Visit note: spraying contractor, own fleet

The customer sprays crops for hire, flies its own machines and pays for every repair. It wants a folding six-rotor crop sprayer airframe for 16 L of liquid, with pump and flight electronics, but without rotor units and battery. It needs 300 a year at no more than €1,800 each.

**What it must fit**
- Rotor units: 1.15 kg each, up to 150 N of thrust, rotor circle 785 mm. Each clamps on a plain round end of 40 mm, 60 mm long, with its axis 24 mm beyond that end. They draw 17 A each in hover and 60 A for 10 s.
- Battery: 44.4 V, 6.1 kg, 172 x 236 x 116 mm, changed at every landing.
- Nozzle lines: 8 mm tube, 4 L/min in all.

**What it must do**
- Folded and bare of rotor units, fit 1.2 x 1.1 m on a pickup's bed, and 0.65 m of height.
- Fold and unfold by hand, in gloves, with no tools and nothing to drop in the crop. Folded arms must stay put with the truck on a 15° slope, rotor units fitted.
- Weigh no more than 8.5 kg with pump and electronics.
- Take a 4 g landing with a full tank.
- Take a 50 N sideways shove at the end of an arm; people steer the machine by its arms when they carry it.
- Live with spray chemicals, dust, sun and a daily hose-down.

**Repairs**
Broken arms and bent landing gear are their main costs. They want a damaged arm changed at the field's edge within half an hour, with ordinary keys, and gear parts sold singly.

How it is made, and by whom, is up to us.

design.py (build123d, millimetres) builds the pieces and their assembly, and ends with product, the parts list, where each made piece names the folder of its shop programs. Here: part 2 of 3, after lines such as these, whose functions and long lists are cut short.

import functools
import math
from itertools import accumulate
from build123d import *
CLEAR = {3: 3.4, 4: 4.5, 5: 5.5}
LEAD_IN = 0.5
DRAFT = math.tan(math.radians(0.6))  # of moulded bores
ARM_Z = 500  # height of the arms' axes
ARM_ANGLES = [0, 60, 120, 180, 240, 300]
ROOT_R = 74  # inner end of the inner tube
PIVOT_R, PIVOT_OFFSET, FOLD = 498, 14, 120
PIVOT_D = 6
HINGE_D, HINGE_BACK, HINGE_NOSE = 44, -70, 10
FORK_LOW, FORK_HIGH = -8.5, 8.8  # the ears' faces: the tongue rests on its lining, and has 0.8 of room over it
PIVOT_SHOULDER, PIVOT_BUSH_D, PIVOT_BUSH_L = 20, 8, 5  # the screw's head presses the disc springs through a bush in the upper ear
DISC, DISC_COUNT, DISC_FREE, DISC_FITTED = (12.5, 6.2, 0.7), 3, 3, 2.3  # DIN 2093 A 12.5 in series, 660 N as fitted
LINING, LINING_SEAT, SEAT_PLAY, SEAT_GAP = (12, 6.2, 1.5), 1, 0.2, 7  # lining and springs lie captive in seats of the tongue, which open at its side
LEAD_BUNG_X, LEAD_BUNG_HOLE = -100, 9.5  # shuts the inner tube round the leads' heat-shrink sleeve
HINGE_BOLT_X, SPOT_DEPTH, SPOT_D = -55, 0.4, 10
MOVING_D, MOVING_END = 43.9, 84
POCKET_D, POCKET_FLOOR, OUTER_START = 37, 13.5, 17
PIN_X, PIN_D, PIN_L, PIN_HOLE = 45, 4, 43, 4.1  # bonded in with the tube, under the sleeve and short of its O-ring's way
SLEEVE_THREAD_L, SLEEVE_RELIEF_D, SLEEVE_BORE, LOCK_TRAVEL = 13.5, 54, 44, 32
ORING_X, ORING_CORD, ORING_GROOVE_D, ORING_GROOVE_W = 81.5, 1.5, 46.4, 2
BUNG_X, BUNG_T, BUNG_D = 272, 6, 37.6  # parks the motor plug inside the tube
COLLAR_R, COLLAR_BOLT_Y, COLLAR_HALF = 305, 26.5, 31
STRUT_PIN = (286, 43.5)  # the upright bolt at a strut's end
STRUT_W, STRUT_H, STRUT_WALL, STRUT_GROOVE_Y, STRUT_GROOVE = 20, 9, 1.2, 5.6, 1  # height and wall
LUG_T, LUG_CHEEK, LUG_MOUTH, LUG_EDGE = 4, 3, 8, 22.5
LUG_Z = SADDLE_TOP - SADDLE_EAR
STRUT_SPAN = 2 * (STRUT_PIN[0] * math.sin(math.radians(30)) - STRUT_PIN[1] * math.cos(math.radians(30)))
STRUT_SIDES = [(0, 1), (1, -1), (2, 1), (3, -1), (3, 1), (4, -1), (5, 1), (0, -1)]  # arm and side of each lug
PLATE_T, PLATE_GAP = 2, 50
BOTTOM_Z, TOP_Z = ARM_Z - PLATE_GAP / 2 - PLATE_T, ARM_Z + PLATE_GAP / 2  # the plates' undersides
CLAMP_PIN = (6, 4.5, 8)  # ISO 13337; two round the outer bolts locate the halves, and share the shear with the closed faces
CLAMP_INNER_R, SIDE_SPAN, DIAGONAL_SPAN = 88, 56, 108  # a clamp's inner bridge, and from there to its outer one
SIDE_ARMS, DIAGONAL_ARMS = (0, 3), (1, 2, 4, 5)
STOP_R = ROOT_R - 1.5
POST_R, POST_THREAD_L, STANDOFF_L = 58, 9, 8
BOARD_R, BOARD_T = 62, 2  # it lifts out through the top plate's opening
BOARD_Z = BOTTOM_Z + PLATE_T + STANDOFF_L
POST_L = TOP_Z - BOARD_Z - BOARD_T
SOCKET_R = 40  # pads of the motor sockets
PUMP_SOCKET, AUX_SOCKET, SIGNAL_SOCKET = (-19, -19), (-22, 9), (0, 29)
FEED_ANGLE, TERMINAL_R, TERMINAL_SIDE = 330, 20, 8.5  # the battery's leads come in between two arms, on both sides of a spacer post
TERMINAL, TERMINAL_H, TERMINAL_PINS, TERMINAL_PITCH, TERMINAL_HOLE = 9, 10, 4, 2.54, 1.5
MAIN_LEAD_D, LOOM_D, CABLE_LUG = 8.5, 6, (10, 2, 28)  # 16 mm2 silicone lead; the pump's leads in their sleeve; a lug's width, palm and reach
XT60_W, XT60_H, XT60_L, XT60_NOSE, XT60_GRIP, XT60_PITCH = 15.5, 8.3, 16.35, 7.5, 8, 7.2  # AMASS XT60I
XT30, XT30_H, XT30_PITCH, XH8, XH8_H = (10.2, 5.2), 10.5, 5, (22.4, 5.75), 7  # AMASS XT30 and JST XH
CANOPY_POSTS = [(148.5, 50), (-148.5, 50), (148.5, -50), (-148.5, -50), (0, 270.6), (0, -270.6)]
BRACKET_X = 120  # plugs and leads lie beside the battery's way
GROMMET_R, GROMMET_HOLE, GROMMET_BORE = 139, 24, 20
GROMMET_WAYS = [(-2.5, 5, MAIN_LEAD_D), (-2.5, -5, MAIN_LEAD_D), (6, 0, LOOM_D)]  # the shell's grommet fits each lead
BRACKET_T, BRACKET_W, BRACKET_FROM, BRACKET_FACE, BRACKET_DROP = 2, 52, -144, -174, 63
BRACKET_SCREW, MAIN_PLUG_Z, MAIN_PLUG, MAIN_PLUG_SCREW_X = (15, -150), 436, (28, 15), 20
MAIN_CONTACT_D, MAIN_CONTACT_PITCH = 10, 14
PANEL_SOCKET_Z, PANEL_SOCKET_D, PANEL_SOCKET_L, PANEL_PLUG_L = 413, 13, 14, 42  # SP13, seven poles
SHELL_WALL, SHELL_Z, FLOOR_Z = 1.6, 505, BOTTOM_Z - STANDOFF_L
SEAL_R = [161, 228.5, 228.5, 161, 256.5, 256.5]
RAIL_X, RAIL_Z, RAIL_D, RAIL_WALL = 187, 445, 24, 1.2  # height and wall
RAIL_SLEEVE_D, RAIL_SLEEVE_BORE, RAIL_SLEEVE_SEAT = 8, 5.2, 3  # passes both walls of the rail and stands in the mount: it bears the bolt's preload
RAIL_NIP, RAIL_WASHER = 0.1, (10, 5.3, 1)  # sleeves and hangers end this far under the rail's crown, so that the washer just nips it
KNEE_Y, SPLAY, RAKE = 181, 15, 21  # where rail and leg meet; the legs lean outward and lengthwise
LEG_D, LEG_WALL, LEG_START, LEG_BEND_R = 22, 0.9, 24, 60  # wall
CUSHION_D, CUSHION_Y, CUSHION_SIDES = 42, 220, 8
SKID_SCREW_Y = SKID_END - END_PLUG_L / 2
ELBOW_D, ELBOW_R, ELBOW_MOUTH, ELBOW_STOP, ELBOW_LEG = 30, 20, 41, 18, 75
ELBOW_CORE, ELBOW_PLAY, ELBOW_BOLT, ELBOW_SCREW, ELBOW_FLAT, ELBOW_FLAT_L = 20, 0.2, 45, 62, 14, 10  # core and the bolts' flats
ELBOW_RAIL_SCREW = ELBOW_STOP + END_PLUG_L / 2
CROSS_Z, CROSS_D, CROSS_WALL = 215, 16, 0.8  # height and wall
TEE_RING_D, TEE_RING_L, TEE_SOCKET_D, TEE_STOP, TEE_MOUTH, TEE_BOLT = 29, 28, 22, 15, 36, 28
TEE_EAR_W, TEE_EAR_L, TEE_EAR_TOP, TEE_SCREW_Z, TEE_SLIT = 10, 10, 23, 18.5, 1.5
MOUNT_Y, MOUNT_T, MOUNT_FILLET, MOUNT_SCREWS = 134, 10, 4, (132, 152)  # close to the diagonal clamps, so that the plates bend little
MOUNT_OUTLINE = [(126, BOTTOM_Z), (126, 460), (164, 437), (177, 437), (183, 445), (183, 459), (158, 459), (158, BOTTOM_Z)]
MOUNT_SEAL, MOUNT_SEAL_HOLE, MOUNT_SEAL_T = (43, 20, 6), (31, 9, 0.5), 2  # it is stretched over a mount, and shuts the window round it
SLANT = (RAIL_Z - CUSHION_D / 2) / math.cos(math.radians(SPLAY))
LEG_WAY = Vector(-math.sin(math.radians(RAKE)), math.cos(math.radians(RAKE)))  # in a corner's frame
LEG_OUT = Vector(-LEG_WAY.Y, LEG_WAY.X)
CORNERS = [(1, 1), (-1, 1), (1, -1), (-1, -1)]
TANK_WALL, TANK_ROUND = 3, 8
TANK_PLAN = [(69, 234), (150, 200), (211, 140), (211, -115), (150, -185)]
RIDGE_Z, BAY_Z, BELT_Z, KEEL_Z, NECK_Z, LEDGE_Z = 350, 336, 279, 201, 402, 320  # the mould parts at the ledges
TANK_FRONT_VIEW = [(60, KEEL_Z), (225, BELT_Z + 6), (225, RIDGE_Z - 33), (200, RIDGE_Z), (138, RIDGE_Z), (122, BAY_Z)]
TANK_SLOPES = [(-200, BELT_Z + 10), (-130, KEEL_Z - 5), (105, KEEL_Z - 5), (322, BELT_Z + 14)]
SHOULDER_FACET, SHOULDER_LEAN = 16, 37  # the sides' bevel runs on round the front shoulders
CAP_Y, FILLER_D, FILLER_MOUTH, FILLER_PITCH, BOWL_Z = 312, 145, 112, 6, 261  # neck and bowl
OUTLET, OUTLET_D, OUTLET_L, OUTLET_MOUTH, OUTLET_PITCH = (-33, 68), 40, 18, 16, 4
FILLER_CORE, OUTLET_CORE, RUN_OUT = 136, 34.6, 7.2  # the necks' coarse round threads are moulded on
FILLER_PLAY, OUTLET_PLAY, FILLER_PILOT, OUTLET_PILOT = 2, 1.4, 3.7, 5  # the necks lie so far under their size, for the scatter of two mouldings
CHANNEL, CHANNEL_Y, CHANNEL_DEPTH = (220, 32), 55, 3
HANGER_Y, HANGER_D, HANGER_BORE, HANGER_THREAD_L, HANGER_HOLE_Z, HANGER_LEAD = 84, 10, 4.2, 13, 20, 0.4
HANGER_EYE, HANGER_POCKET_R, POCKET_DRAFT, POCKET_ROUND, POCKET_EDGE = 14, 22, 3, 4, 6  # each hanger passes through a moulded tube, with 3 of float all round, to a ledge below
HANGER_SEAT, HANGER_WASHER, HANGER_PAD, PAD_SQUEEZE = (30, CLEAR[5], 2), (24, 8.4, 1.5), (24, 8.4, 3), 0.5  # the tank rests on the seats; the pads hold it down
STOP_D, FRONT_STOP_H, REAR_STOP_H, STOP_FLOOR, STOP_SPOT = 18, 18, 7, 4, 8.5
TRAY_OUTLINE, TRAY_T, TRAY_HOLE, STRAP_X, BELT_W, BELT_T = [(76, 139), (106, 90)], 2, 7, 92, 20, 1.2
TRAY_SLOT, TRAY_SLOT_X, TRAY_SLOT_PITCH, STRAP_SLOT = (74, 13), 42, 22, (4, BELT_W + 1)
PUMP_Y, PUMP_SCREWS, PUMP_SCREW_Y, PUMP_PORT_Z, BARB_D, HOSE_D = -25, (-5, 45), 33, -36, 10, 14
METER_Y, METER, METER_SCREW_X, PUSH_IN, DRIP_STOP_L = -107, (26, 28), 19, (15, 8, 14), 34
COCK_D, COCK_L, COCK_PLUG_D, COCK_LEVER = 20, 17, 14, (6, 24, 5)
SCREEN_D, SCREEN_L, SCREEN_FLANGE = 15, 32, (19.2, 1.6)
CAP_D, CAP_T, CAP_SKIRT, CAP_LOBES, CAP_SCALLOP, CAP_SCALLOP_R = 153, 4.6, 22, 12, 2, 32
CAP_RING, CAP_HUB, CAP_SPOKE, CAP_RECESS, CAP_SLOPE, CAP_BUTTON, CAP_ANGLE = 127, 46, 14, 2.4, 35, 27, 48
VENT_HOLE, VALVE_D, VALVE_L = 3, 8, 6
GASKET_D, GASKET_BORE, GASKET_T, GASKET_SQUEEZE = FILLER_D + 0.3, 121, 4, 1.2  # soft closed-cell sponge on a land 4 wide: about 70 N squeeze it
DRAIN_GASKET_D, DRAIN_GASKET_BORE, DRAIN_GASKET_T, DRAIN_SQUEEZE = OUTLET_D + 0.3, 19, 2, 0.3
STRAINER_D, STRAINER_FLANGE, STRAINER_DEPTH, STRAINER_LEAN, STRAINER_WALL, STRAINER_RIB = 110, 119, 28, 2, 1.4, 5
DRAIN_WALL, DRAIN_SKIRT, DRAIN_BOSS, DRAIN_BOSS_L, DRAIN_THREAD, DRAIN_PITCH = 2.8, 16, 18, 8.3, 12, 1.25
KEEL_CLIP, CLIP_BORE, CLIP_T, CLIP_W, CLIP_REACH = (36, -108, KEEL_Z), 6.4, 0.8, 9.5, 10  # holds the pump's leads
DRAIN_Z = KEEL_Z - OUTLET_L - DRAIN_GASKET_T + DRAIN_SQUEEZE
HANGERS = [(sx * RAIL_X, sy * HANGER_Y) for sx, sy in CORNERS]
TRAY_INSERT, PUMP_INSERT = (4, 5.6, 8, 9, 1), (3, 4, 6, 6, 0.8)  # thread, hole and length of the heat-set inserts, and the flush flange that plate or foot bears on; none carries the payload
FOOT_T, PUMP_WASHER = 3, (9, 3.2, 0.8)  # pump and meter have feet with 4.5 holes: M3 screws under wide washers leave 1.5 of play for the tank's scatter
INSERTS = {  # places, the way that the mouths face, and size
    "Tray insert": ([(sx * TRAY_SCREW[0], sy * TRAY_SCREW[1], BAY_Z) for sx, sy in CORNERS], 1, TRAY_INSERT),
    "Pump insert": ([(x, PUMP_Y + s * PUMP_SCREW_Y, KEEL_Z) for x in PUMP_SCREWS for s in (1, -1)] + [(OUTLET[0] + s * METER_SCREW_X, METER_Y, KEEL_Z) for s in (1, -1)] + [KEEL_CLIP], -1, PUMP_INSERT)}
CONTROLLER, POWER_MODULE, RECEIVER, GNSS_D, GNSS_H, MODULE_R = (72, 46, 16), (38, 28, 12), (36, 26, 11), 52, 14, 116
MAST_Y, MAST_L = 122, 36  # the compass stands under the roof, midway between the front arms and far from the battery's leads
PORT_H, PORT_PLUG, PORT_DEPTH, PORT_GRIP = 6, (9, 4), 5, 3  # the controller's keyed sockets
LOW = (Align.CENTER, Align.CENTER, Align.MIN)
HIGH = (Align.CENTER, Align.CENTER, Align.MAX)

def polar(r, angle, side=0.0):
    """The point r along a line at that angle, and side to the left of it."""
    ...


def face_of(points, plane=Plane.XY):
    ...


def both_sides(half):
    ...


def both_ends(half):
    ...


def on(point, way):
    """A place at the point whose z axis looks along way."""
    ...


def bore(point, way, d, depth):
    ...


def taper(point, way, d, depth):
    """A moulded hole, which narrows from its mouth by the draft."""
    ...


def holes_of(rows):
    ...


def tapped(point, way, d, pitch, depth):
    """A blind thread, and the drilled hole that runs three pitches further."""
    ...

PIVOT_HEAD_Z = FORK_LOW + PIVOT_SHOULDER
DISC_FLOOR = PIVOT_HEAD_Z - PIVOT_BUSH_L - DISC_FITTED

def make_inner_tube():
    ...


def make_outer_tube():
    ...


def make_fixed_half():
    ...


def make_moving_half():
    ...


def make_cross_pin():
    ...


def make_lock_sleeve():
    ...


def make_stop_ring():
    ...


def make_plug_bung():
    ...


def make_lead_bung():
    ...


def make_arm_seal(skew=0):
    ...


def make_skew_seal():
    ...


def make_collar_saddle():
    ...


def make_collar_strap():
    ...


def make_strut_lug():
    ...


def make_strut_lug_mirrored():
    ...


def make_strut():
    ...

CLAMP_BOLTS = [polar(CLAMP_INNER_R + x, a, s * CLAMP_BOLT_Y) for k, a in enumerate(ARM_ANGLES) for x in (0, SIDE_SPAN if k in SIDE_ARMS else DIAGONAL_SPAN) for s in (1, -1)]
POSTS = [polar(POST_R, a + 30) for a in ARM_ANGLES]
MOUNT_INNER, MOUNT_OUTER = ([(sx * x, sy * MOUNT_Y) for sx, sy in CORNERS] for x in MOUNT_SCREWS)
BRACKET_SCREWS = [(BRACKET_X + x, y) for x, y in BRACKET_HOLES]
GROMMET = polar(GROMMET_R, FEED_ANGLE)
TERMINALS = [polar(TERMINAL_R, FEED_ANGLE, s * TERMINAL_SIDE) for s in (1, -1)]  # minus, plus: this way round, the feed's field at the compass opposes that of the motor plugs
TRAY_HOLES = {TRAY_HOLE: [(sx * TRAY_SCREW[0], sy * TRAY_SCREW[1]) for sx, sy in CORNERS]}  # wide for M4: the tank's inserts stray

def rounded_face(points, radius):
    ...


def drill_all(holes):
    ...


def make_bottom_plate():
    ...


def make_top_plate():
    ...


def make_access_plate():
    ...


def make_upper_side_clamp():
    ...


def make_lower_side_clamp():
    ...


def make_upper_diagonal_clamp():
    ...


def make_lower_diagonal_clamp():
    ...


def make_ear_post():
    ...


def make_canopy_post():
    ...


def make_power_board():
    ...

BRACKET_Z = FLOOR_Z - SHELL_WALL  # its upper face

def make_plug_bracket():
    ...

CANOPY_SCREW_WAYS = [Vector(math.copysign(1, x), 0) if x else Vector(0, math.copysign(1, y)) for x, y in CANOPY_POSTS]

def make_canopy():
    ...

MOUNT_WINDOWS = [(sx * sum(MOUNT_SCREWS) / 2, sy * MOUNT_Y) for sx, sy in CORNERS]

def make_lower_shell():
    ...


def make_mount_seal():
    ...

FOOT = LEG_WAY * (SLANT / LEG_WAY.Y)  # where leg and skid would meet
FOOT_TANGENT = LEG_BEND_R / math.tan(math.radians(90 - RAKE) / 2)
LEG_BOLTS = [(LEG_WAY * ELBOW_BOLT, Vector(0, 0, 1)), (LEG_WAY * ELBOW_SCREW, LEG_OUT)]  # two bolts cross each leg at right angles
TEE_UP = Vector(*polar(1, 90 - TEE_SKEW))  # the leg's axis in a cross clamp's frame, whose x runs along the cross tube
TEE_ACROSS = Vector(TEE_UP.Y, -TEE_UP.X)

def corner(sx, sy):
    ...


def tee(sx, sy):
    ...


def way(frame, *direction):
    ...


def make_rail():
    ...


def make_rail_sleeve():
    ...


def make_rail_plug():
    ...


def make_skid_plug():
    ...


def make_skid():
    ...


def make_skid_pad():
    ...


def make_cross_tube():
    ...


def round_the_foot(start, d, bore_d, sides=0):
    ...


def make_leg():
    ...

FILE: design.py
def knee(d, rail_end, leg_end):
    with BuildPart() as bend:
        with BuildLine():
            FilletPolyline((rail_end, 0), (0, 0), LEG_WAY * leg_end, radius=ELBOW_R)
        with BuildSketch(Plane.YZ.offset(rail_end)):
            Circle(d / 2)
        sweep()
    return bend.part


def elbow_body():
    with BuildPart() as body:
        add(knee(ELBOW_D, ELBOW_MOUTH, ELBOW_LEG))
        chamfer([f.outer_wire().edges()[0] for f in body.faces().filter_by(GeomType.PLANE)], 1.2)
        with BuildSketch(*[Plane(LEG_WAY * ELBOW_BOLT + Vector(0, 0, s * ELBOW_FLAT), x_dir=LEG_WAY, z_dir=(0, 0, s)) for s in (1, -1)]):
            Rectangle(ELBOW_FLAT_L, ELBOW_D)
        extrude(amount=2, taper=-45, mode=Mode.SUBTRACT)
    return body.part


def tube_seat(direction, stop, mouth, d):
    r = (d + ELBOW_PLAY) / 2
    return on((0, 0, 0), direction) * Solid.revolve(face_of([(0, stop), (r, stop), (r, mouth - LEAD_IN), (r + LEAD_IN, mouth), (0, mouth)], Plane.XZ), 360, Axis.Z)


ELBOW_SOCKETS = [(Vector(1, 0), ELBOW_STOP, ELBOW_MOUTH, RAIL_D), (LEG_WAY, LEG_START, ELBOW_LEG, LEG_D)]
ELBOW_HOLES = [*((p + out * ELBOW_FLAT, -out, CLEAR[4], ELBOW_D) for p, out in LEG_BOLTS), (Vector(ELBOW_RAIL_SCREW, ELBOW_D / 2), Vector(0, -1), CLEAR[4], 6)]


def make_elbow():
    with BuildPart() as elbow:
        add(elbow_body())
        add([knee(ELBOW_CORE, ELBOW_MOUTH, ELBOW_LEG), *(tube_seat(*socket) for socket in ELBOW_SOCKETS)], mode=Mode.SUBTRACT)
        with BuildSketch(Plane(LEG_WAY * (ELBOW_SCREW - ELBOW_FLAT_L / 2), x_dir=LEG_OUT, z_dir=LEG_WAY)), GridLocations(2 * ELBOW_FLAT + 2, 0, 2, 1):
            Rectangle(2, ELBOW_D)
        extrude(amount=ELBOW_LEG - ELBOW_BOLT, mode=Mode.SUBTRACT)
        add(holes_of(ELBOW_HOLES), mode=Mode.SUBTRACT)
    return elbow.part


TEE_SOCKET = (Vector(1, 0), TEE_STOP, TEE_MOUTH, CROSS_D)


def tee_body(hand):
    """A cross clamp before its bores; hand says on which side its ears stand."""
    with BuildPart() as body:
        add(bore(TEE_UP * (-TEE_RING_L / 2), TEE_UP, TEE_RING_D, TEE_RING_L))
        add(bore((0, 0, 0), (1, 0, 0), TEE_SOCKET_D, TEE_MOUTH))
        with BuildSketch(Plane((0, 0, hand * TEE_EAR_TOP), x_dir=TEE_ACROSS, z_dir=(0, 0, -hand))):
            RectangleRounded(TEE_EAR_W, TEE_EAR_L, 1.5)
        extrude(amount=TEE_EAR_TOP - 10, taper=-2)
        on_ring = body.edges().filter_by(lambda e: abs(e.center().cross(TEE_UP).length - TEE_RING_D / 2) < 0.05)
        fillet(on_ring.filter_by(lambda e: abs(e.center().dot(TEE_UP)) < TEE_RING_L / 2 - 0.1 and abs(e.center().Z) > 1), 1.5)
    return body.part


def tee_holes(hand):
    return [(Vector(TEE_BOLT, 0, TEE_SOCKET_D / 2), Vector(0, 0, -1), CLEAR[3], TEE_SOCKET_D + 1), (TEE_ACROSS * (-TEE_EAR_W / 2) + Vector(0, 0, hand * TEE_SCREW_Z), TEE_ACROSS, CLEAR[3], TEE_EAR_W + 1)]


def make_cross_clamp(hand=1):
    with BuildPart() as clamp:
        add(tee_body(hand))
        add(bore(TEE_UP * -20, TEE_UP, LEG_D + ELBOW_PLAY, 40), mode=Mode.SUBTRACT)
        add(tube_seat(*TEE_SOCKET), mode=Mode.SUBTRACT)
        with Locations(Plane((0, 0, 0), x_dir=TEE_ACROSS, z_dir=(0, 0, hand))):
            Box(TEE_SLIT, TEE_RING_L + 2, TEE_EAR_TOP + 1, align=LOW, mode=Mode.SUBTRACT)
        add(holes_of(tee_holes(hand)), mode=Mode.SUBTRACT)
    return clamp.part


def make_cross_clamp_mirrored():
    return make_cross_clamp(-1)


def make_rail_mount():
    with BuildPart() as mount:
        with BuildSketch(Plane.XZ):
            add(rounded_face(MOUNT_OUTLINE, 1.5).translate((-RAIL_X, -RAIL_Z)))
            Circle(RAIL_D / 2, mode=Mode.SUBTRACT)
            with Locations((MOUNT_OUTLINE[-2][0] - RAIL_X, MOUNT_OUTLINE[-2][1] - RAIL_Z)):
                Rectangle(MOUNT_FILLET, MOUNT_FILLET, align=Align.MIN)
            with Locations((MOUNT_OUTLINE[-2][0] - RAIL_X + MOUNT_FILLET, MOUNT_OUTLINE[-2][1] - RAIL_Z + MOUNT_FILLET)):
                Circle(MOUNT_FILLET, mode=Mode.SUBTRACT)
        extrude(amount=MOUNT_T / 2, both=True)
        add([tapped((x - RAIL_X, 0, BOTTOM_Z - RAIL_Z), (0, 0, -1), 4, 0.7, 10) for x in MOUNT_SCREWS], mode=Mode.SUBTRACT)
        add([bore((0, 0, 0), (-1, 0, 0), 5, 50), bore((0, 0, 0), (-1, 0, 0), RAIL_SLEEVE_D + 0.1, RAIL_D / 2 + RAIL_SLEEVE_SEAT)], mode=Mode.SUBTRACT)
    return mount.part


# ======== Tank
def neck(d, core, pilot, length, foot_round=0):
    """A threaded neck below its sealing face at z = 0; a plain pilot leads the cap on."""
    r = core / 2
    with BuildPart() as part:
        with BuildSketch(Plane.XZ) as section:
            Polygon((0, 0), (0, -length), (d / 2, -length), (d / 2, r - d / 2 - pilot), (r, -pilot), (r, 0), align=None)
            fillet(section.vertices().sort_by_distance((r, 0, 0))[0], pilot - 0.2)
            if foot_round:
                fillet(section.vertices().sort_by_distance((d / 2, -length, 0))[0], foot_round)
        revolve()
    return part.part


@functools.cache
def tank_blank():
    with BuildPart() as tank:
        extrude(face_of(both_sides([(TANK_PLAN[0][0], CAP_Y), *TANK_PLAN]), Plane.XY.offset(KEEL_Z - 10)), 200, dir=(0, 0, 1))
        extrude(face_of(both_sides(TANK_FRONT_VIEW), Plane.XZ), 400, both=True, mode=Mode.INTERSECT)
        extrude(face_of([*TANK_SLOPES, (TANK_SLOPES[-1][0], NECK_Z), (TANK_SLOPES[0][0], NECK_Z)], Plane.YZ), 400, both=True, mode=Mode.INTERSECT)
        for s in (1, -1):
            a, b = (Vector(s * x, y, RIDGE_Z) for x, y in TANK_PLAN[1:3])
            out = (b - a).normalized().cross(Vector(0, 0, -s))
            facet = Plane((a + b) / 2 - out * SHOULDER_FACET, x_dir=b - a, z_dir=out + Vector(0, 0, math.tan(math.radians(SHOULDER_LEAN))))
            add(facet * Box(220, 80, 40, align=LOW, mode=Mode.PRIVATE), mode=Mode.SUBTRACT)
        fillet(tank.edges().filter_by(lambda e: e.center().Y < CAP_Y - 0.1), TANK_ROUND)
        add(Pos(0, CAP_Y, NECK_Z) * neck(FILLER_D - FILLER_PLAY, FILLER_CORE, FILLER_PILOT, NECK_Z - BOWL_Z, 3 * TANK_ROUND))
        add(on((*OUTLET, KEEL_Z - OUTLET_L), (0, 0, -1)) * neck(OUTLET_D - OUTLET_PLAY, OUTLET_CORE, OUTLET_PILOT, OUTLET_L + 10))
    return tank.part


def hanger_pocket(wall):
    """The mould's core under a ledge, open toward +x, and the pin that forms the hanger's tube; with wall, both with the plastic round them."""
    r, depth = HANGER_POCKET_R + wall, LEDGE_Z - KEEL_Z
    with BuildPart() as pocket:
        with BuildSketch(Plane.XY.offset(LEDGE_Z + wall)), Locations((HANGER_POCKET_R, 0)):
            SlotCenterToCenter(2 * HANGER_POCKET_R, 2 * r)
        extrude(amount=-depth, taper=-POCKET_DRAFT)
        fillet(pocket.faces().sort_by(Axis.Z)[-1].edges(), POCKET_ROUND + wall)
        with Locations((0, 0, LEDGE_Z)):
            Cone(HANGER_EYE / 2 + wall, HANGER_EYE / 2 + wall + 0.6, RIDGE_Z - LEDGE_Z + 5, align=LOW)
    return pocket.part


@functools.cache
def tank_body(wall=0.0):
    """The closed tank as it leaves the mould; with wall, the room inside."""
    blank, pocket = offset(tank_blank(), -wall, mode=Mode.PRIVATE) if wall else tank_blank(), hanger_pocket(wall)
    with BuildPart() as tank:
        add(blank)
        add([Pos(x, y) * Rot(0, 0, 0 if x > 0 else 180) * pocket for x, y in HANGERS], mode=Mode.SUBTRACT)
        fillet(tank.edges(Select.NEW).filter_by(lambda e: e.center().Z < LEDGE_Z + wall + 1), POCKET_EDGE - wall)
        fillet(tank.edges().filter_by(lambda e: any((e.position_at(0.5) - Vector(*p, RIDGE_Z - wall)).length < HANGER_EYE / 2 + wall + 1 for p in HANGERS)), 1.5)
        with BuildSketch(Plane.XY.offset(BAY_Z - CHANNEL_DEPTH - wall)):  # the battery straps pass here
            with GridLocations(0, 2 * CHANNEL_Y, 1, 2):
                RectangleRounded(CHANNEL[0] + wall, CHANNEL[1] + wall, 6)
        extrude(amount=CHANNEL_DEPTH + 0.5, taper=-45, mode=Mode.SUBTRACT)
        for places, side, (_, hole, length, flange, flange_t) in INSERTS.values():
            for place in places:
                for d, depth, tip in ((hole, length + 2, 1.8), (flange + 0.4, flange_t, 0.2)):
                    pin = bore(Vector(place) + Vector(0, 0, side), (0, 0, -side), d + 2 * wall, depth + 1 + wall)
                    add(pin.fillet(wall + tip, [pin.edges().sort_by(Axis.Z)[0 if side > 0 else -1]]), mode=Mode.SUBTRACT)
    return tank.part


def make_tank():
    with BuildPart() as tank:
        add(tank_body())
        add(tank_body(TANK_WALL), mode=Mode.SUBTRACT)
        add(bore((0, CAP_Y, NECK_Z), (0, 0, -1), FILLER_MOUTH, 10), mode=Mode.SUBTRACT)
        add(bore((*OUTLET, KEEL_Z - OUTLET_L), (0, 0, 1), OUTLET_MOUTH, 10), mode=Mode.SUBTRACT)
    return tank.part


# along a hanger from the tank's top: its foot at the ledge, the shoulder for the washer, the cone that seats under the rail's crown, and its head
HANGER_FOOT, HANGER_LOWER = LEDGE_Z - RIDGE_Z, HANGER_PAD[2] - PAD_SQUEEZE + HANGER_WASHER[2]
HANGER_UPPER, HANGER_NECK = (RAIL_Z + math.sqrt((RAIL_D / 2 - RAIL_WALL) ** 2 - (d / 2) ** 2) - RIDGE_Z for d in (HANGER_D - 2 * HANGER_LEAD, RAIL_SLEEVE_D))
HANGER_HEAD = RAIL_Z + RAIL_D / 2 - RAIL_NIP - RIDGE_Z
HANGER_OUTSIDE = [(HANGER_FOOT, RAIL_SLEEVE_D / 2 - 0.3), (HANGER_FOOT + 0.3, RAIL_SLEEVE_D / 2), (HANGER_LOWER, RAIL_SLEEVE_D / 2), (HANGER_LOWER, HANGER_D / 2),
                  (HANGER_UPPER - HANGER_LEAD, HANGER_D / 2), (HANGER_UPPER, HANGER_D / 2 - HANGER_LEAD), (HANGER_NECK, RAIL_SLEEVE_D / 2),
                  (HANGER_HEAD - 0.3, RAIL_SLEEVE_D / 2), (HANGER_HEAD, RAIL_SLEEVE_D / 2 - 0.3)]


def make_tank_hanger():
    with BuildPart() as hanger:
        revolve(face_of([(HANGER_BORE / 2, HANGER_FOOT), *((r, z) for z, r in HANGER_OUTSIDE), (HANGER_BORE / 2, HANGER_HEAD)], Plane.XZ))
        add([bore((0, 0, z), (0, 0, s), 5, HANGER_THREAD_L) for z, s in ((HANGER_FOOT, 1), (HANGER_HEAD, -1))], mode=Mode.SUBTRACT)
        add(bore((-10, 0, HANGER_HOLE_Z), (1, 0, 0), 3, 20), mode=Mode.SUBTRACT)  # for a tommy bar
    return hanger.part


def make_hanger_seat():
    return flat_ring(*HANGER_SEAT)


def make_battery_plate():
    with BuildPart() as plate:
        with BuildSketch():
            add(rounded_face(both_sides(both_ends(TRAY_OUTLINE)), 12))
            for s in (1, -1):
                with Locations((s * TRAY_SLOT_X, 0)), GridLocations(0, TRAY_SLOT_PITCH, 1, 8):
                    SlotOverall(*TRAY_SLOT, rotation=s * 25, mode=Mode.SUBTRACT)
            with GridLocations(2 * STRAP_X + STRAP_SLOT[0], 2 * CHANNEL_Y, 2, 2):
                RectangleRounded(*STRAP_SLOT, 1.6, mode=Mode.SUBTRACT)
        extrude(amount=TRAY_T)
        add(drill_all(TRAY_HOLES), mode=Mode.SUBTRACT)
    return plate.part


def battery_stop(height):
    with BuildPart() as stop:
        Cylinder(STOP_D / 2, height, align=LOW)
        chamfer(stop.edges().sort_by(Axis.Z)[-1], 1)
        with Locations((0, 0, height)):
            CounterBoreHole(CLEAR[4] / 2, STOP_SPOT / 2, height - STOP_FLOOR)
    return stop.part


def make_front_stop():
    return battery_stop(FRONT_STOP_H)


def make_rear_stop():
    return battery_stop(REAR_STOP_H)


def cap_hollow():
    """The room under the cap's hub and spokes, which keeps its wall even."""
    with BuildPart() as hollow:
        with BuildSketch():
            Circle(CAP_HUB / 2)
            with PolarLocations(CAP_RING / 4, 3, CAP_ANGLE):
                Rectangle(CAP_RING / 2 - 5, CAP_SPOKE)
        extrude(amount=CAP_RECESS, taper=CAP_SLOPE)
    return hollow.part


def make_filler_cap():
    lean = math.tan(math.radians(1)) * (CAP_SKIRT + CAP_T)
    with BuildPart() as cap:
        with BuildSketch(Plane.XZ) as section:
            Polygon((0, 0), (FILLER_D / 2, 0), (FILLER_D / 2 + DRAFT * CAP_SKIRT, -CAP_SKIRT), (CAP_D / 2, -CAP_SKIRT), (CAP_D / 2 - lean, CAP_T), (0, CAP_T), align=None)
            fillet(section.vertices().sort_by_distance((CAP_D / 2, CAP_T, 0))[0], 4)
        revolve()
        with Locations((0, 0, -CAP_SKIRT)), PolarLocations(CAP_D / 2 - CAP_SCALLOP + CAP_SCALLOP_R, CAP_LOBES, CAP_ANGLE):
            Cone(CAP_SCALLOP_R, CAP_SCALLOP_R + lean, CAP_SKIRT + CAP_T, align=LOW, mode=Mode.SUBTRACT)
        with BuildSketch(Plane.XY.offset(CAP_T)) as fields:
            Circle(CAP_RING / 2)
            Circle(CAP_HUB / 2, mode=Mode.SUBTRACT)
            with PolarLocations(CAP_RING / 4, 3, CAP_ANGLE):
                Rectangle(CAP_RING / 2 + 2, CAP_SPOKE, mode=Mode.SUBTRACT)
            fillet(fields.vertices().filter_by(lambda v: math.hypot(v.X, v.Y) < CAP_HUB), 4)
        extrude(amount=-CAP_RECESS, taper=CAP_SLOPE, mode=Mode.SUBTRACT)
        add(cap_hollow(), mode=Mode.SUBTRACT)
        with Locations((0, 0, CAP_T)):
            Cone(CAP_BUTTON / 2, CAP_BUTTON / 2 - 1.4, 1.6, align=LOW)
        with Locations((0, 0, CAP_RECESS)):  # seat of the vent valve
            Cone(VALVE_D / 2 + 1.8, VALVE_D / 2 + 2, VALVE_L, align=HIGH)
        add([taper((0, 0, CAP_RECESS - VALVE_L), (0, 0, 1), VALVE_D, VALVE_L), taper((0, 0, CAP_T + 2), (0, 0, -1), VENT_HOLE, CAP_T)], mode=Mode.SUBTRACT)
    return cap.part


def flat_ring(d, bore_d, thickness):
    with BuildPart() as ring:
        Cylinder(d / 2, thickness, align=LOW)
        Hole(bore_d / 2)
    return ring.part


def make_cap_gasket():
    return flat_ring(GASKET_D, GASKET_BORE, GASKET_T)


def make_outlet_gasket():
    return flat_ring(DRAIN_GASKET_D, DRAIN_GASKET_BORE, DRAIN_GASKET_T)


def make_outlet_cap():
    r = OUTLET_D / 2
    with BuildPart() as cap:
        revolve(face_of([(DRAIN_THREAD / 2, 0), (r, 0), (r + DRAFT * DRAIN_SKIRT, DRAIN_SKIRT), (r + DRAIN_WALL, DRAIN_SKIRT),
                         (r + DRAIN_WALL - 0.3, 1 - DRAIN_WALL), (r + DRAIN_WALL - 1.3, -DRAIN_WALL), (DRAIN_BOSS / 2, -DRAIN_WALL), (DRAIN_BOSS / 2 - 0.2, -DRAIN_BOSS_L), (DRAIN_THREAD / 2, -DRAIN_BOSS_L)], Plane.XZ))
        with BuildSketch(Plane.XY.offset(DRAIN_SKIRT)), PolarLocations(r + DRAIN_WALL, 12):  # ribs for the fingers
            Rectangle(2.4, 2.4)
        extrude(amount=-DRAIN_SKIRT, taper=1)
    return cap.part


# ======== Bought parts
@functools.cache
def screw(kind, d, length):
    head_d, head_h, key = {"cap": {3: (5.5, 3, 2.5), 4: (7, 4, 3)}, "button": {3: (5.7, 1.65, 2), 4: (7.6, 2.2, 2.5), 5: (9.5, 2.75, 3)}}[kind][d]
    r, tip = head_d / 2, 0.12 * d
    crown = [(r, 0.9 * head_h), (0.9 * r, head_h)] if kind == "cap" else [(r, 0.15 * head_h), (0.9 * r, 0.4 * head_h), (0.7 * r, 0.75 * head_h), (0.45 * r, head_h)]
    with BuildPart() as part:
        revolve(face_of([(0, -length), (d / 2 - tip, -length), (d / 2, tip - length), (d / 2, 0), (r, 0), *crown, (0, head_h)], Plane.XZ))
        with BuildSketch(Plane.XY.offset(head_h)):
            RegularPolygon(key / 2, 6, major_radius=False)
        extrude(amount=-0.6 * head_h, mode=Mode.SUBTRACT)
    return part.part


@functools.cache
def lock_nut(d):
    flats, hexagon, height = {3: (5.5, 2.4, 4), 4: (7, 3.2, 5)}[d]
    with BuildPart() as nut:
        with BuildSketch():
            RegularPolygon(flats / 2, 6, major_radius=False)
        extrude(amount=hexagon)
        Cylinder(0.47 * flats, height, align=LOW)
        Hole(d / 2)
    return nut.part


def make_standoff():
    with BuildPart() as standoff:
        with BuildSketch():
            RegularPolygon(5 / 2, 6, major_radius=False)
        extrude(amount=STANDOFF_L)
        Cylinder(3 / 2, STANDOFF_L + 6, align=LOW)
        Cylinder(3 / 2, 6.5, align=LOW, mode=Mode.SUBTRACT)
    return standoff.part


def make_spacer_post():
    with BuildPart() as post:
        with BuildSketch():
            RegularPolygon(5 / 2, 6, major_radius=False)
        extrude(amount=POST_L)
        add([bore((0, 0, z), (0, 0, s), 3, POST_THREAD_L) for z, s in ((0, 1), (POST_L, -1))], mode=Mode.SUBTRACT)
    return post.part


def make_cable_clip():
    r = CLIP_BORE / 2 + CLIP_T
    with BuildPart() as clip:
        with BuildSketch(Plane.XZ):
            with Locations((-CLIP_W / 2, 0)):
                Rectangle(CLIP_W / 2 + CLIP_REACH, 2 * CLIP_T, align=Align.MIN)
            with Locations((CLIP_REACH, r)):
                Circle(r)
                Circle(CLIP_BORE / 2, mode=Mode.SUBTRACT)
        extrude(amount=CLIP_W / 2, both=True)
        Hole(CLEAR[4] / 2)
    return clip.part


def heat_set_insert(d, hole, length, flange, flange_t):
    with BuildPart() as insert:
        Cylinder(hole / 2, length, align=HIGH)
        Cylinder(flange / 2, flange_t, align=HIGH)
        Hole(d / 2)
    return insert.part


def make_disc_springs():
    """The stack at its free height less half its set, so that it is drawn into the bush that presses it."""
    outer, inner, t = DISC[0] / 2, DISC[1] / 2, DISC[2]
    pitch = (DISC_FREE + DISC_FITTED) / 2 / DISC_COUNT
    with BuildPart() as stack:
        for k in range(DISC_COUNT):
            low, high = (outer, inner) if k % 2 == 0 else (inner, outer)
            z, lap = k * pitch, 0.05 * (k > 0)
            revolve(face_of([(low, z - lap), (low, z + t), (high, z + pitch), (high, z + pitch - t)], Plane.XZ))
    return stack.part


def make_pivot_screw():
    shoulder, r = PIVOT_SHOULDER, PIVOT_D / 2 - 0.02
    with BuildPart() as part:
        revolve(face_of([(0, -shoulder - 7), (2, -shoulder - 7), (2.5, -shoulder - 6.5), (2.5, -shoulder), (r - 0.15, -shoulder), (r, 0.4 - shoulder), (r, 0), (4.5, 0), (4.5, 2), (4, 2.5), (0, 2.5)], Plane.XZ))
        with BuildSketch(Plane.XY.offset(2.5)):
            RegularPolygon(1.5, 6, major_radius=False)
        extrude(amount=-2, mode=Mode.SUBTRACT)
    return part.part


def make_o_ring():
    with BuildPart() as ring:
        Torus((SLEEVE_BORE + ORING_CORD) / 2 - 0.2, ORING_CORD / 2)
    return ring.part


def make_cushion():
    with BuildPart() as cushion:
        add(round_the_foot(FOOT - LEG_WAY * (FOOT_TANGENT + 4), CUSHION_D / math.cos(math.radians(180 / CUSHION_SIDES - SPLAY)), LEG_D - 0.4, CUSHION_SIDES))
        add(bore((KNEE_Y - SKID_SCREW_Y, SLANT), (0, 1, 0), 9, CUSHION_D), mode=Mode.SUBTRACT)
    return cushion.part


def block(length, width, height, radius):
    with BuildPart() as part:
        with BuildSketch():
            RectangleRounded(length, width, radius)
        extrude(amount=height)
        chamfer(part.faces().sort_by(Axis.Z)[-1].edges(), min(1, radius / 2))
    return part.part


def xt60_nose(tight=0.0):
    """The keyed section of an XT60I's nose, across x."""
    w, h = 6.7 + tight, 3.2 + tight
    return face_of([(-w, -h), (w - 2, -h), (w, 2 - h), (w, h - 2), (w - 2, h), (-w, h)], Plane.YZ)


def make_motor_socket():
    with BuildPart() as socket:
        Box(XT60_L + 1, XT60_W, XT60_H, align=(Align.MAX, Align.CENTER, Align.CENTER))
        extrude(xt60_nose(), XT60_NOSE, dir=(-1, 0, 0), mode=Mode.SUBTRACT)
    return socket.part


def make_motor_plug():
    with BuildPart() as plug:
        Box(XT60_GRIP, XT60_W, XT60_H, align=(Align.MIN, Align.CENTER, Align.CENTER))
        extrude(xt60_nose(0.02), XT60_NOSE, dir=(-1, 0, 0))
    return plug.part


def upright_socket(length, width, height, depth):
    with BuildPart() as socket:
        Box(length, width, height, align=LOW)
        with Locations((0, 0, height)):
            Box(length - 1.6, width - 1.6, depth, align=HIGH, mode=Mode.SUBTRACT)
    return socket.part


def upright_plug(length, width, height, depth):
    with BuildPart() as plug:
        Box(length, width, height, align=LOW)
        Box(length - 1.56, width - 1.56, depth, align=HIGH)
    return plug.part


def make_main_plug():
    with BuildPart() as plug:
        Box(MAIN_PLUG[0], MAIN_PLUG[1], 22, align=HIGH)
        with BuildSketch():
            RectangleRounded(2 * MAIN_PLUG_SCREW_X + 10, MAIN_PLUG[1] + 5, 4)
            with GridLocations(2 * MAIN_PLUG_SCREW_X, 0, 2, 1):
                Circle(3.2 / 2, mode=Mode.SUBTRACT)
        extrude(amount=3)
        with BuildSketch():
            RectangleRounded(*MAIN_PLUG, 3)
        extrude(amount=14)
        with Locations((0, 0, 14)), GridLocations(MAIN_CONTACT_PITCH, 0, 2, 1):
            Hole(MAIN_CONTACT_D / 2, 12)
    return plug.part

def make_grommet(t, ways):
    r, lip = GROMMET_HOLE / 2, 1
    with BuildPart() as grommet:
        revolve(face_of([(0, -t - 2), (r + 3, -t - 2), (r + 3, -t), (r, -t), (r, 0), (r + lip, 0), (r - 0.5, 2.5), (0, 2.5)], Plane.XZ))
        for x, y, d in ways:
            with Locations((x, y)):
                Hole(d / 2)
    return grommet.part


def make_terminal():
    with BuildPart() as terminal:
        Box(TERMINAL, TERMINAL, TERMINAL_H, align=LOW)
        with Locations((0, 0, TERMINAL_H)):
            Hole(5 / 2, TERMINAL_H - 2)
    return terminal.part


def make_cable_lug():
    width, palm, reach = CABLE_LUG
    with BuildPart() as lug:
        with BuildSketch(), Locations((-width / 2, 0)):
            RectangleRounded(reach / 2 + width / 2 + 2, width, 3, align=(Align.MIN, Align.CENTER))
        extrude(amount=palm)
        Hole(5.3 / 2)
        add(bore((reach / 2 - 2, 0, MAIN_LEAD_D / 2 + 0.3), (1, 0, 0), MAIN_LEAD_D, reach / 2 + 2))
    return lug.part


def make_panel_socket():
    with BuildPart() as socket:
        Cylinder(PANEL_SOCKET_D / 2, PANEL_SOCKET_L, align=HIGH)
        Cylinder(9, 2, align=LOW)
        Cylinder(7, 10, align=LOW)
    return socket.part


def make_panel_nut():
    with BuildPart() as nut:
        with BuildSketch():
            RegularPolygon(17 / 2, 6, major_radius=False)
            Circle(PANEL_SOCKET_D / 2, mode=Mode.SUBTRACT)
        extrude(amount=3)
    return nut.part


def make_panel_plug():
    with BuildPart() as plug:
        revolve(face_of([(7, 2), (9.4, 2), (9.4, 14), (7.5, 15), (7.5, PANEL_PLUG_L - 10), (5, PANEL_PLUG_L), (0, PANEL_PLUG_L), (0, 10), (7, 10)], Plane.XZ))
    return plug.part


# the controller's sockets: rotor signals, antenna, pump, flow meter, supply and receiver
PORTS = [Pos(x, y, PORT_H) * Rot(0, 0, turn) for x, y, turn in ((0, CONTROLLER[1] / 2, 90), (24, CONTROLLER[1] / 2, 90), (0, -CONTROLLER[1] / 2, -90), (12, -CONTROLLER[1] / 2, -90),
                                                                (-CONTROLLER[0] / 2, -7, 180), (CONTROLLER[0] / 2, 7, 0))]


def port_nose(tight=0.0):
    """The keyed section of a signal plug, across x."""
    w, h = PORT_PLUG[0] / 2 + tight, PORT_PLUG[1] / 2 + tight
    return face_of([(1 - w, -h), (w - 1, -h), (w, 1 - h), (w, h), (-w, h), (-w, 1 - h)], Plane.YZ)


def make_flight_controller():
    with BuildPart() as controller:
        add(block(*CONTROLLER, 4))
        for port in PORTS:
            extrude(port * port_nose(), PORT_DEPTH, dir=way(port, -1, 0, 0), mode=Mode.SUBTRACT)
    return controller.part


def make_controller_plug():
    with BuildPart() as plug:
        extrude(port_nose(0.02), PORT_DEPTH, dir=(-1, 0, 0))
        Box(PORT_GRIP, PORT_PLUG[0] + 1, PORT_PLUG[1] + 1, align=(Align.MIN, Align.CENTER, Align.CENTER))
    return plug.part


def make_antenna_mast():
    with BuildPart() as mast:
        revolve(face_of([(2, 0), (8, 0), (8, 1.5), (4, 4), (4, MAST_L - 4), (14, MAST_L - 1.2), (14, MAST_L), (0, MAST_L), (0, 10), (2, 10)], Plane.XZ))
    return mast.part


def make_battery_strap():
    with BuildPart() as strap:
        with BuildSketch(Plane.XZ):
            with Locations((0, TRAY_T / 2)):
                RectangleRounded(2 * (STRAP_X + 0.5 + BELT_T), TRAY_T + 2 * BELT_T, BELT_T)
                Rectangle(2 * STRAP_X + 1, TRAY_T, mode=Mode.SUBTRACT)
        extrude(amount=BELT_W / 2, both=True)
    return strap.part


def make_vent_valve():
    with BuildPart() as valve:
        revolve(face_of([(2.5, 0), (VALVE_D / 2 + 0.15, 0), (VALVE_D / 2 + 0.15, -VALVE_L), (2, -VALVE_L - 1.5), (0, -VALVE_L - 1.8), (0, -VALVE_L - 1.3), (2.5, -VALVE_L)], Plane.XZ))
    return valve.part


def make_strainer():
    r, lean, t = STRAINER_D / 2, STRAINER_LEAN, STRAINER_WALL
    with BuildPart() as strainer:
        with BuildSketch(Plane.XZ) as section:
            Polygon((0, -STRAINER_DEPTH), (r - lean, -STRAINER_DEPTH), (r, 0), (STRAINER_FLANGE / 2, 0), (STRAINER_FLANGE / 2, t), (r - t, t), (r - lean - t, t - STRAINER_DEPTH), (0, t - STRAINER_DEPTH), align=None)
            fillet(section.vertices().filter_by(lambda v: r / 2 < v.X < r + 1), t / 3)
        revolve()
        with BuildSketch(Plane.XY.offset(-STRAINER_DEPTH)):
            Circle(r - lean - STRAINER_RIB)
            with PolarLocations(0, 4, angular_range=180):
                Rectangle(STRAINER_D, STRAINER_RIB, mode=Mode.SUBTRACT)
        extrude(amount=t, mode=Mode.SUBTRACT)
    return strainer.part


def make_suction_screen():
    r, (flange, t) = SCREEN_D / 2, SCREEN_FLANGE
    with BuildPart() as screen:
        revolve(face_of([(r - 1.2, 0), (flange / 2, 0), (flange / 2, t), (r, t), (r, SCREEN_L), (0, SCREEN_L), (0, SCREEN_L - 1.2), (r - 1.2, SCREEN_L - 1.2)], Plane.XZ))
        with Locations((0, 0, t + 3)), PolarLocations(0, 2, angular_range=180):
            Box(SCREEN_D + 2, r, SCREEN_L - t - 6, align=LOW, mode=Mode.SUBTRACT)
    return screen.part


def make_pump():
    head_x = OUTLET[0]
    with BuildPart() as pump:
        with BuildSketch():
            with Locations((sum(PUMP_SCREWS) / 2, 0)):
                RectangleRounded(66, 76, 4)
                with GridLocations(PUMP_SCREWS[1] - PUMP_SCREWS[0], 2 * PUMP_SCREW_Y, 2, 2):
                    Circle(CLEAR[4] / 2, mode=Mode.SUBTRACT)
        extrude(amount=-FOOT_T)
        add([bore((-10, 0, -25), (1, 0, 0), 46, 65), bore((55, 0, -25), (1, 0, 0), 34, 6)])
        with BuildSketch(Plane.YZ.offset(-10)):
            with Locations((0, -28)):
                RectangleRounded(44, 48, 10)
        extrude(amount=-40)
        with BuildSketch(Plane.YZ.offset(-50)):
            with Locations((0, -28)):
                RectangleRounded(30, 34, 7)
        extrude(amount=-12)
        add(bore((head_x, -44, PUMP_PORT_Z), (0, 1, 0), BARB_D, 88))
        add(bore((head_x, -44, PUMP_PORT_Z), (0, 1, 0), BARB_D - 3, 88), mode=Mode.SUBTRACT)
    return pump.part


def make_flow_meter():
    half_y = METER[1] / 2
    with BuildPart() as meter:
        with BuildSketch():
            SlotCenterToCenter(2 * METER_SCREW_X, 12)
            with GridLocations(2 * METER_SCREW_X, 0, 2, 1):
                Circle(CLEAR[4] / 2, mode=Mode.SUBTRACT)
        extrude(amount=-FOOT_T)
        with BuildSketch():
            RectangleRounded(*METER, 5)
        extrude(amount=PUMP_PORT_Z - 11)
        add([bore((0, 0, PUMP_PORT_Z), (0, 1, 0), BARB_D, half_y + 20), bore((0, 0, PUMP_PORT_Z), (0, -1, 0), PUSH_IN[0], half_y + PUSH_IN[2])])
        add([bore((0, half_y + 20, PUMP_PORT_Z), (0, -1, 0), BARB_D - 3, METER[1] + 34), bore((0, -half_y, PUMP_PORT_Z), (0, -1, 0), *PUSH_IN[1:])], mode=Mode.SUBTRACT)
    return meter.part


def make_drip_stop():
    d, tube, depth = PUSH_IN
    with BuildPart() as stop:
        Cylinder(tube / 2 + 0.02, depth, align=HIGH)
        Cylinder(d / 2, DRIP_STOP_L, align=LOW)
        with Locations((0, 0, DRIP_STOP_L)):
            CounterBoreHole(3.2, tube / 2, depth)
    return stop.part


COCK_DROP = DRAIN_Z - DRAIN_BOSS_L - KEEL_Z - PUMP_PORT_Z


def make_tank_cock():
    with BuildPart() as cock:
        Cylinder(DRAIN_THREAD / 2, 8, align=LOW)
        Cylinder(COCK_D / 2, COCK_L, align=HIGH)
        add(bore((0, -28, -COCK_DROP), (0, 1, 0), BARB_D, 56))
        with Locations((-COCK_LEVER[0] / 2, 0, -COCK_L)), GridLocations(0, 16, 1, 2):  # the lever's stops
            Box(2, 1.2, 3, align=(Align.MAX, Align.CENTER, Align.MAX))
        add([bore((0, 0, 8), (0, 0, -1), 8, 10), bore((0, 0, -2), (0, 0, -1), COCK_PLUG_D, COCK_L - 2), bore((0, -28, -COCK_DROP), (0, 1, 0), BARB_D - 3, 56)], mode=Mode.SUBTRACT)
    return cock.part


def make_cock_plug():
    width, length, height = COCK_LEVER
    with BuildPart() as plug:
        add(bore((0, 0, -2.02), (0, 0, -1), COCK_PLUG_D - 0.06, COCK_L - 1.5))
        with BuildSketch(Plane.XY.offset(-COCK_L - 0.3)), Locations((0, -length / 2)):
            SlotCenterToCenter(length, width, rotation=90)
        extrude(amount=-height)
        add([bore((0, 0, 0), (0, 0, -1), 8, COCK_DROP + 4), bore((0, 0, -COCK_DROP), (0, -1, 0), BARB_D - 3, COCK_D)], mode=Mode.SUBTRACT)
    return plug.part


# ======== Places
UP, DOWN = Vector(0, 0, 1), Vector(0, 0, -1)
ARMS = [Rot(0, 0, a) * Pos(0, 0, ARM_Z) for a in ARM_ANGLES]
ROOTS = [arm * Pos(CLAMP_INNER_R, 0, 0) for arm in ARMS]
HINGES = [arm * Pos(PIVOT_R, 0, 0) for arm in ARMS]
OUTERS = [hinge * Pos(0, PIVOT_OFFSET, 0) * Rot(0, 0, FOLD) * Pos(0, -PIVOT_OFFSET, 0) for hinge in HINGES]
COLLARS = [arm * Pos(COLLAR_R, 0, 0) for arm in ARMS]
LUGS = {s: [ARMS[k] * Pos(STRUT_PIN[0], s * STRUT_PIN[1], LUG_Z) * Rot(0, 0, -60 * s) for k, side in STRUT_SIDES if side == s] for s in (1, -1)}
ALL_LUGS = [(lug, s) for s in (1, -1) for lug in LUGS[s]]
STRUTS = [lug * Pos(-STRUT_SPAN / 2, 0, -LUG_T - STRUT_H / 2) for lug in LUGS[1]]
FREE_SIDES = [(k, s) for k in range(6) for s in (1, -1) if (k, s) not in STRUT_SIDES]
KNEES = [corner(*c) for c in CORNERS]
TEES = [tee(*c) for c in CORNERS]
HANDS = [sx * sy for sx, sy in CORNERS]
LEG_BOLT_PLACES = [(place, p, out * (-h if out.Z else 1)) for p, out in LEG_BOLTS for place, h in zip(KNEES, HANDS)]
SIDES = [Rot(0, 0, 0), Rot(0, 0, 180)]
SOCKETS = [Rot(0, 0, a) * Pos(SOCKET_R + XT60_L, 0, BOARD_Z + BOARD_T + XT60_H / 2) for a in ARM_ANGLES]
BOARD_TOP, DECK_Z = BOARD_Z + BOARD_T, TOP_Z + PLATE_T
PORT_Z = KEEL_Z + PUMP_PORT_Z
CLIP = Pos(KEEL_CLIP) * Rot(180, 0, 0)
KEEL_SEATS = [*(on(p, DOWN) * Pos(0, 0, FOOT_T) for p in INSERTS["Pump insert"][0][:-1]), CLIP * Pos(0, 0, 2 * CLIP_T)]  # for the washers on pump and meter, then on the clip
FEED = Rot(0, 0, FEED_ANGLE)
TERMINAL_PLACES = [Pos(*p, BOARD_TOP) * FEED for p in TERMINALS]
PANEL = on((BRACKET_X, BRACKET_FACE, PANEL_SOCKET_Z), (0, -1, 0))
COCK = Pos(*OUTLET, DRAIN_Z - DRAIN_BOSS_L)
METER_END = METER_Y - METER[1] / 2 - PUSH_IN[2]
TRAY_PLACES = [Pos(p) * Pos(0, 0, TRAY_T) for p in INSERTS["Tray insert"][0]]
RAIL_SEATS = [on((sx * (RAIL_X + RAIL_D / 2), sy * MOUNT_Y, RAIL_Z), (sx, 0, 0)) for sx, sy in CORNERS] + [Pos(*p, RAIL_Z + RAIL_D / 2) for p in HANGERS]  # for the mounts' bolts, then the hangers'
HOSES = [(PUMP_Y + 28, OUTLET[1] - 12), (METER_Y + METER[1] / 2 + 4, PUMP_Y - 28)]  # from and to, along y
CANOPY_SCREW_OUT = [11.45, 11.45, 11.35, 11.35, 11.45, 11.3]  # from each canopy post to the canopy's outside

if __name__ == "__main__":
    inner_tube, outer_tube, fixed_half, moving_half = make_inner_tube(), make_outer_tube(), make_fixed_half(), make_moving_half()
    sleeve, stop_ring, bung, o_ring, pivot_screw = make_lock_sleeve(), make_stop_ring(), make_plug_bung(), make_o_ring(), make_pivot_screw()
    seal, skew_seal, saddle, strap, strut = make_arm_seal(), make_skew_seal(), make_collar_saddle(), make_collar_strap(), make_strut()
    lug, lug_mirrored, standoff = make_strut_lug(), make_strut_lug_mirrored(), make_standoff()
    upper_side, lower_side, upper_diagonal, lower_diagonal = make_upper_side_clamp(), make_lower_side_clamp(), make_upper_diagonal_clamp(), make_lower_diagonal_clamp()
    spacer_post, ear_post, canopy_post, mount = make_spacer_post(), make_ear_post(), make_canopy_post(), make_rail_mount()
    rail, skid, pad, cross_tube, leg, elbow, cushion = make_rail(), make_skid(), make_skid_pad(), make_cross_tube(), make_leg(), make_elbow(), make_cushion()
    cross_clamp, cross_clamp_mirrored, hanger, belt = make_cross_clamp(), make_cross_clamp_mirrored(), make_tank_hanger(), make_battery_strap()
    socket, plug, pin, lead_bung = make_motor_socket(), make_motor_plug(), make_cross_pin(), make_lead_bung()
    lining, discs, pivot_bush = flat_ring(*LINING), make_disc_springs(), flat_ring(PIVOT_BUSH_D - 0.06, PIVOT_D, PIVOT_BUSH_L)
    small_socket, small_plug, hose_clip = upright_socket(*XT30, XT30_H, 6), upright_plug(*XT30, 6, 6), flat_ring(HOSE_D + 1.2, HOSE_D - 0.4, 6)
    tray_insert, pump_insert, pump_washer = heat_set_insert(*TRAY_INSERT), heat_set_insert(*PUMP_INSERT), flat_ring(*PUMP_WASHER)
    hanger_seat, hanger_washer, hanger_pad = make_hanger_seat(), flat_ring(*HANGER_WASHER), flat_ring(*HANGER_PAD)
    clamp_pin, rail_washer, mount_seal, front_stop, rear_stop = flat_ring(*CLAMP_PIN), flat_ring(*RAIL_WASHER), make_mount_seal(), make_front_stop(), make_rear_stop()
    terminal, cable_lug, controller_plug = make_terminal(), make_cable_lug(), make_controller_plug()
    suction_hose, delivery_hose = (flat_ring(HOSE_D, BARB_D - 0.4, end - start) for start, end in HOSES)
    rail_sleeve, rail_plug, skid_plug = make_rail_sleeve(), make_rail_plug(), make_skid_plug()
    nut3, nut4 = lock_nut(3), lock_nut(4)

    assembly = Compound(children=[
        make_canopy(),  # Canopy-1
        make_lower_shell(),  # Lower shell-1
        Pos(0, 0, BOTTOM_Z) * make_bottom_plate(),  # Bottom plate-1
        Pos(0, 0, TOP_Z) * make_top_plate(),  # Top plate-1
        Pos(0, 0, TOP_Z) * make_access_plate(),  # Access plate-1
        *[ROOTS[k] * Rot(180, 0, 0) * lower_side for k in SIDE_ARMS],  # Lower side clamp
        *[ROOTS[k] * Rot(180, 0, 0) * lower_diagonal for k in DIAGONAL_ARMS],  # Lower diagonal clamp
        *[ROOTS[k] * upper_side for k in SIDE_ARMS],  # Upper side clamp
        *[ROOTS[k] * upper_diagonal for k in DIAGONAL_ARMS],  # Upper diagonal clamp
        *[on((*p, BOTTOM_Z), DOWN) * screw("button", 4, 10) for p in CLAMP_BOLTS],  # Clamp screw
        *[Pos(*p, DECK_Z) * screw("cap", 4, 40) for p in CLAMP_BOLTS],  # Clamp bolt
        *[Pos(*p, ARM_Z - CLAMP_PIN[2] / 2) * clamp_pin for k, p in enumerate(CLAMP_BOLTS) if k % 4 > 1],  # Clamp pin
        *[Pos(*polar(STOP_R, a), DECK_Z) * screw("button", 3, 12) for a in ARM_ANGLES],  # Stop screw
        *[on((*polar(STOP_R, a), TOP_Z), DOWN) * nut3 for a in ARM_ANGLES],  # Stop nut
        *[Pos(*polar(CLAMP_INNER_R, a), DECK_Z) * screw("button", 3, 10) for a in ARM_ANGLES],  # Retaining screw
        *[Pos(*p, FLOOR_Z) * standoff for p in POSTS + BRACKET_SCREWS],  # Shell standoff
        *[Pos(*p, BOTTOM_Z + PLATE_T) * standoff for p in POSTS],  # Board standoff
        *[Pos(*p, BOTTOM_Z + PLATE_T) * nut3 for p in BRACKET_SCREWS],  # Standoff nut
        *[on((*p, BRACKET_Z), DOWN) * screw("button", 3, 6) for p in POSTS],  # Shell screw
        *[Pos(*p, BOARD_TOP) * spacer_post for p in POSTS],  # Spacer post
        *[Pos(*p, DECK_Z) * screw("button", 3, 10) for p in POSTS],  # Access screw
        *[Pos(*p, BOTTOM_Z + PLATE_T) * Rot(0, 0, 0 if p[0] else 90) * canopy_post for p in CANOPY_POSTS],  # Canopy post
        *[on((*p, BOTTOM_Z), DOWN) * screw("button", 3, 8) for p in CANOPY_POSTS],  # Post screw
        *[on(Vector(*p, ARM_Z) + w * out, w) * screw("button", 3, 10) for p, w, out in zip(CANOPY_POSTS, CANOPY_SCREW_WAYS, CANOPY_SCREW_OUT)],  # Canopy screw
        *[Pos(*p, BOTTOM_Z + PLATE_T) * ear_post for p in MOUNT_INNER],  # Ear post
        *[Pos(*p, DECK_Z) * screw("cap", 4, 60) for p in MOUNT_INNER],  # Ear bolt
        *[Pos(*p, BOTTOM_Z + PLATE_T) * screw("button", 4, 10) for p in MOUNT_OUTER],  # Mount screw

        Pos(0, 0, BOARD_Z) * make_power_board(),  # Power board-1
        *[place * terminal for place in TERMINAL_PLACES],  # Power terminal
        *[place * Pos(0, 0, TERMINAL_H) * cable_lug for place in TERMINAL_PLACES],  # Cable lug
        *[place * Pos(0, 0, TERMINAL_H + CABLE_LUG[1]) * screw("button", 5, 8) for place in TERMINAL_PLACES],  # Terminal screw
        *[place * socket for place in SOCKETS],  # Motor socket
        *[place * plug for place in SOCKETS],  # Lead plug
        *[Pos(*p, BOARD_TOP) * small_socket for p in (PUMP_SOCKET, AUX_SOCKET)],  # Outlet socket
        *[Pos(*p, BOARD_TOP + XT30_H) * small_plug for p in (PUMP_SOCKET, AUX_SOCKET)],  # Outlet plug
        Pos(*SIGNAL_SOCKET, BOARD_TOP) * upright_socket(*XH8, XH8_H, 5),  # Signal socket-1
        Pos(*SIGNAL_SOCKET, BOARD_TOP + XH8_H) * upright_plug(*XH8, 3, 5),  # Signal plug-1
        Pos(0, 0, DECK_Z) * make_flight_controller(),  # Flight controller-1
        *[Pos(0, 0, DECK_Z) * port * controller_plug for port in PORTS],  # Controller plug
        Pos(-MODULE_R, 0, DECK_Z) * block(*POWER_MODULE, 3),  # Power module-1
        Pos(MODULE_R, 0, DECK_Z) * block(*RECEIVER, 3),  # Receiver-1
        Pos(0, MAST_Y, DECK_Z) * make_antenna_mast(),  # Antenna mast-1
        on((0, MAST_Y, TOP_Z), DOWN) * screw("button", 4, 10),  # Mast screw-1
        Pos(0, MAST_Y, DECK_Z + MAST_L) * block(GNSS_D, GNSS_D, GNSS_H, GNSS_D / 2 - 4),  # Satellite antenna-1
        Pos(*GROMMET, FLOOR_Z) * FEED * make_grommet(SHELL_WALL, GROMMET_WAYS),  # Grommet-1
        Pos(*GROMMET, BOTTOM_Z + PLATE_T) * make_grommet(PLATE_T, [(0, 0, GROMMET_BORE)]),  # Plate grommet-1
        *[Pos(*p, BRACKET_Z - MOUNT_SEAL_T) * mount_seal for p in MOUNT_WINDOWS],  # Mount seal
        Pos(BRACKET_X, 0, BRACKET_Z) * make_plug_bracket(),  # Plug bracket-1
        *[on((*p, BRACKET_Z - BRACKET_T), DOWN) * screw("button", 3, 8) for p in BRACKET_SCREWS],  # Bracket screw
        Pos(BRACKET_X, BRACKET_FACE, MAIN_PLUG_Z) * Rot(90, 0, 0) * make_main_plug(),  # Main plug-1
        *[on((BRACKET_X + s * MAIN_PLUG_SCREW_X, BRACKET_FACE - 3, MAIN_PLUG_Z), (0, -1, 0)) * screw("button", 3, 10) for s in (1, -1)],  # Plug screw
        *[on((BRACKET_X + s * MAIN_PLUG_SCREW_X, BRACKET_FACE + BRACKET_T, MAIN_PLUG_Z), (0, 1, 0)) * nut3 for s in (1, -1)],  # Plug nut
        PANEL * make_panel_socket(),  # Pump socket-1
        PANEL * Pos(0, 0, -BRACKET_T - 3) * make_panel_nut(),  # Socket nut-1
        PANEL * make_panel_plug(),  # Pump plug-1

        *[arm * Pos(ROOT_R, 0, 0) * inner_tube for arm in ARMS],  # Inner tube
        *[hinge * Pos(LEAD_BUNG_X, 0, 0) * Rot(0, 90, 0) * lead_bung for hinge in HINGES],  # Lead bung
        *[ARMS[k] * Pos(SEAL_R[k], 0, 0) * seal for k in SIDE_ARMS],  # Side seal
        *[ARMS[k] * Pos(SEAL_R[k], 0, 0) * Rot(flip, 0, 0) * skew_seal for k, flip in ((1, 180), (2, 0), (4, 180), (5, 0))],  # Skew seal
        *[hinge * fixed_half for hinge in HINGES],  # Fixed half
        *[hinge * Pos(HINGE_BOLT_X, 0, HINGE_D / 2 - SPOT_DEPTH) * screw("cap", 4, 50) for hinge in HINGES],  # Hinge bolt
        *[hinge * on((HINGE_BOLT_X, 0, SPOT_DEPTH - HINGE_D / 2), DOWN) * nut4 for hinge in HINGES],  # Hinge nut
        *[hinge * Pos(0, PIVOT_OFFSET, PIVOT_HEAD_Z) * pivot_screw for hinge in HINGES],  # Pivot screw
        *[hinge * Pos(0, PIVOT_OFFSET, PIVOT_HEAD_Z - PIVOT_BUSH_L) * pivot_bush for hinge in HINGES],  # Pivot bush
        *[outer * Pos(0, PIVOT_OFFSET, FORK_LOW) * lining for outer in OUTERS],  # Thrust washer
        *[outer * Pos(0, PIVOT_OFFSET, DISC_FLOOR) * discs for outer in OUTERS],  # Disc springs
        *[outer * moving_half for outer in OUTERS],  # Moving half
        *[outer * Pos(OUTER_START, 0, 0) * outer_tube for outer in OUTERS],  # Outer tube
        *[outer * Pos(PIN_X, 0, 0) * pin for outer in OUTERS],  # Cross pin
        *[outer * sleeve for outer in OUTERS],  # Lock sleeve
        *[outer * Pos(ORING_X, 0, 0) * Rot(0, 90, 0) * o_ring for outer in OUTERS],  # Sleeve O-ring
        *[outer * Pos(MOVING_END, 0, 0) * stop_ring for outer in OUTERS],  # Stop ring
        *[outer * Pos(BUNG_X, 0, 0) * Rot(0, 90, 0) * bung for outer in OUTERS],  # Plug bung
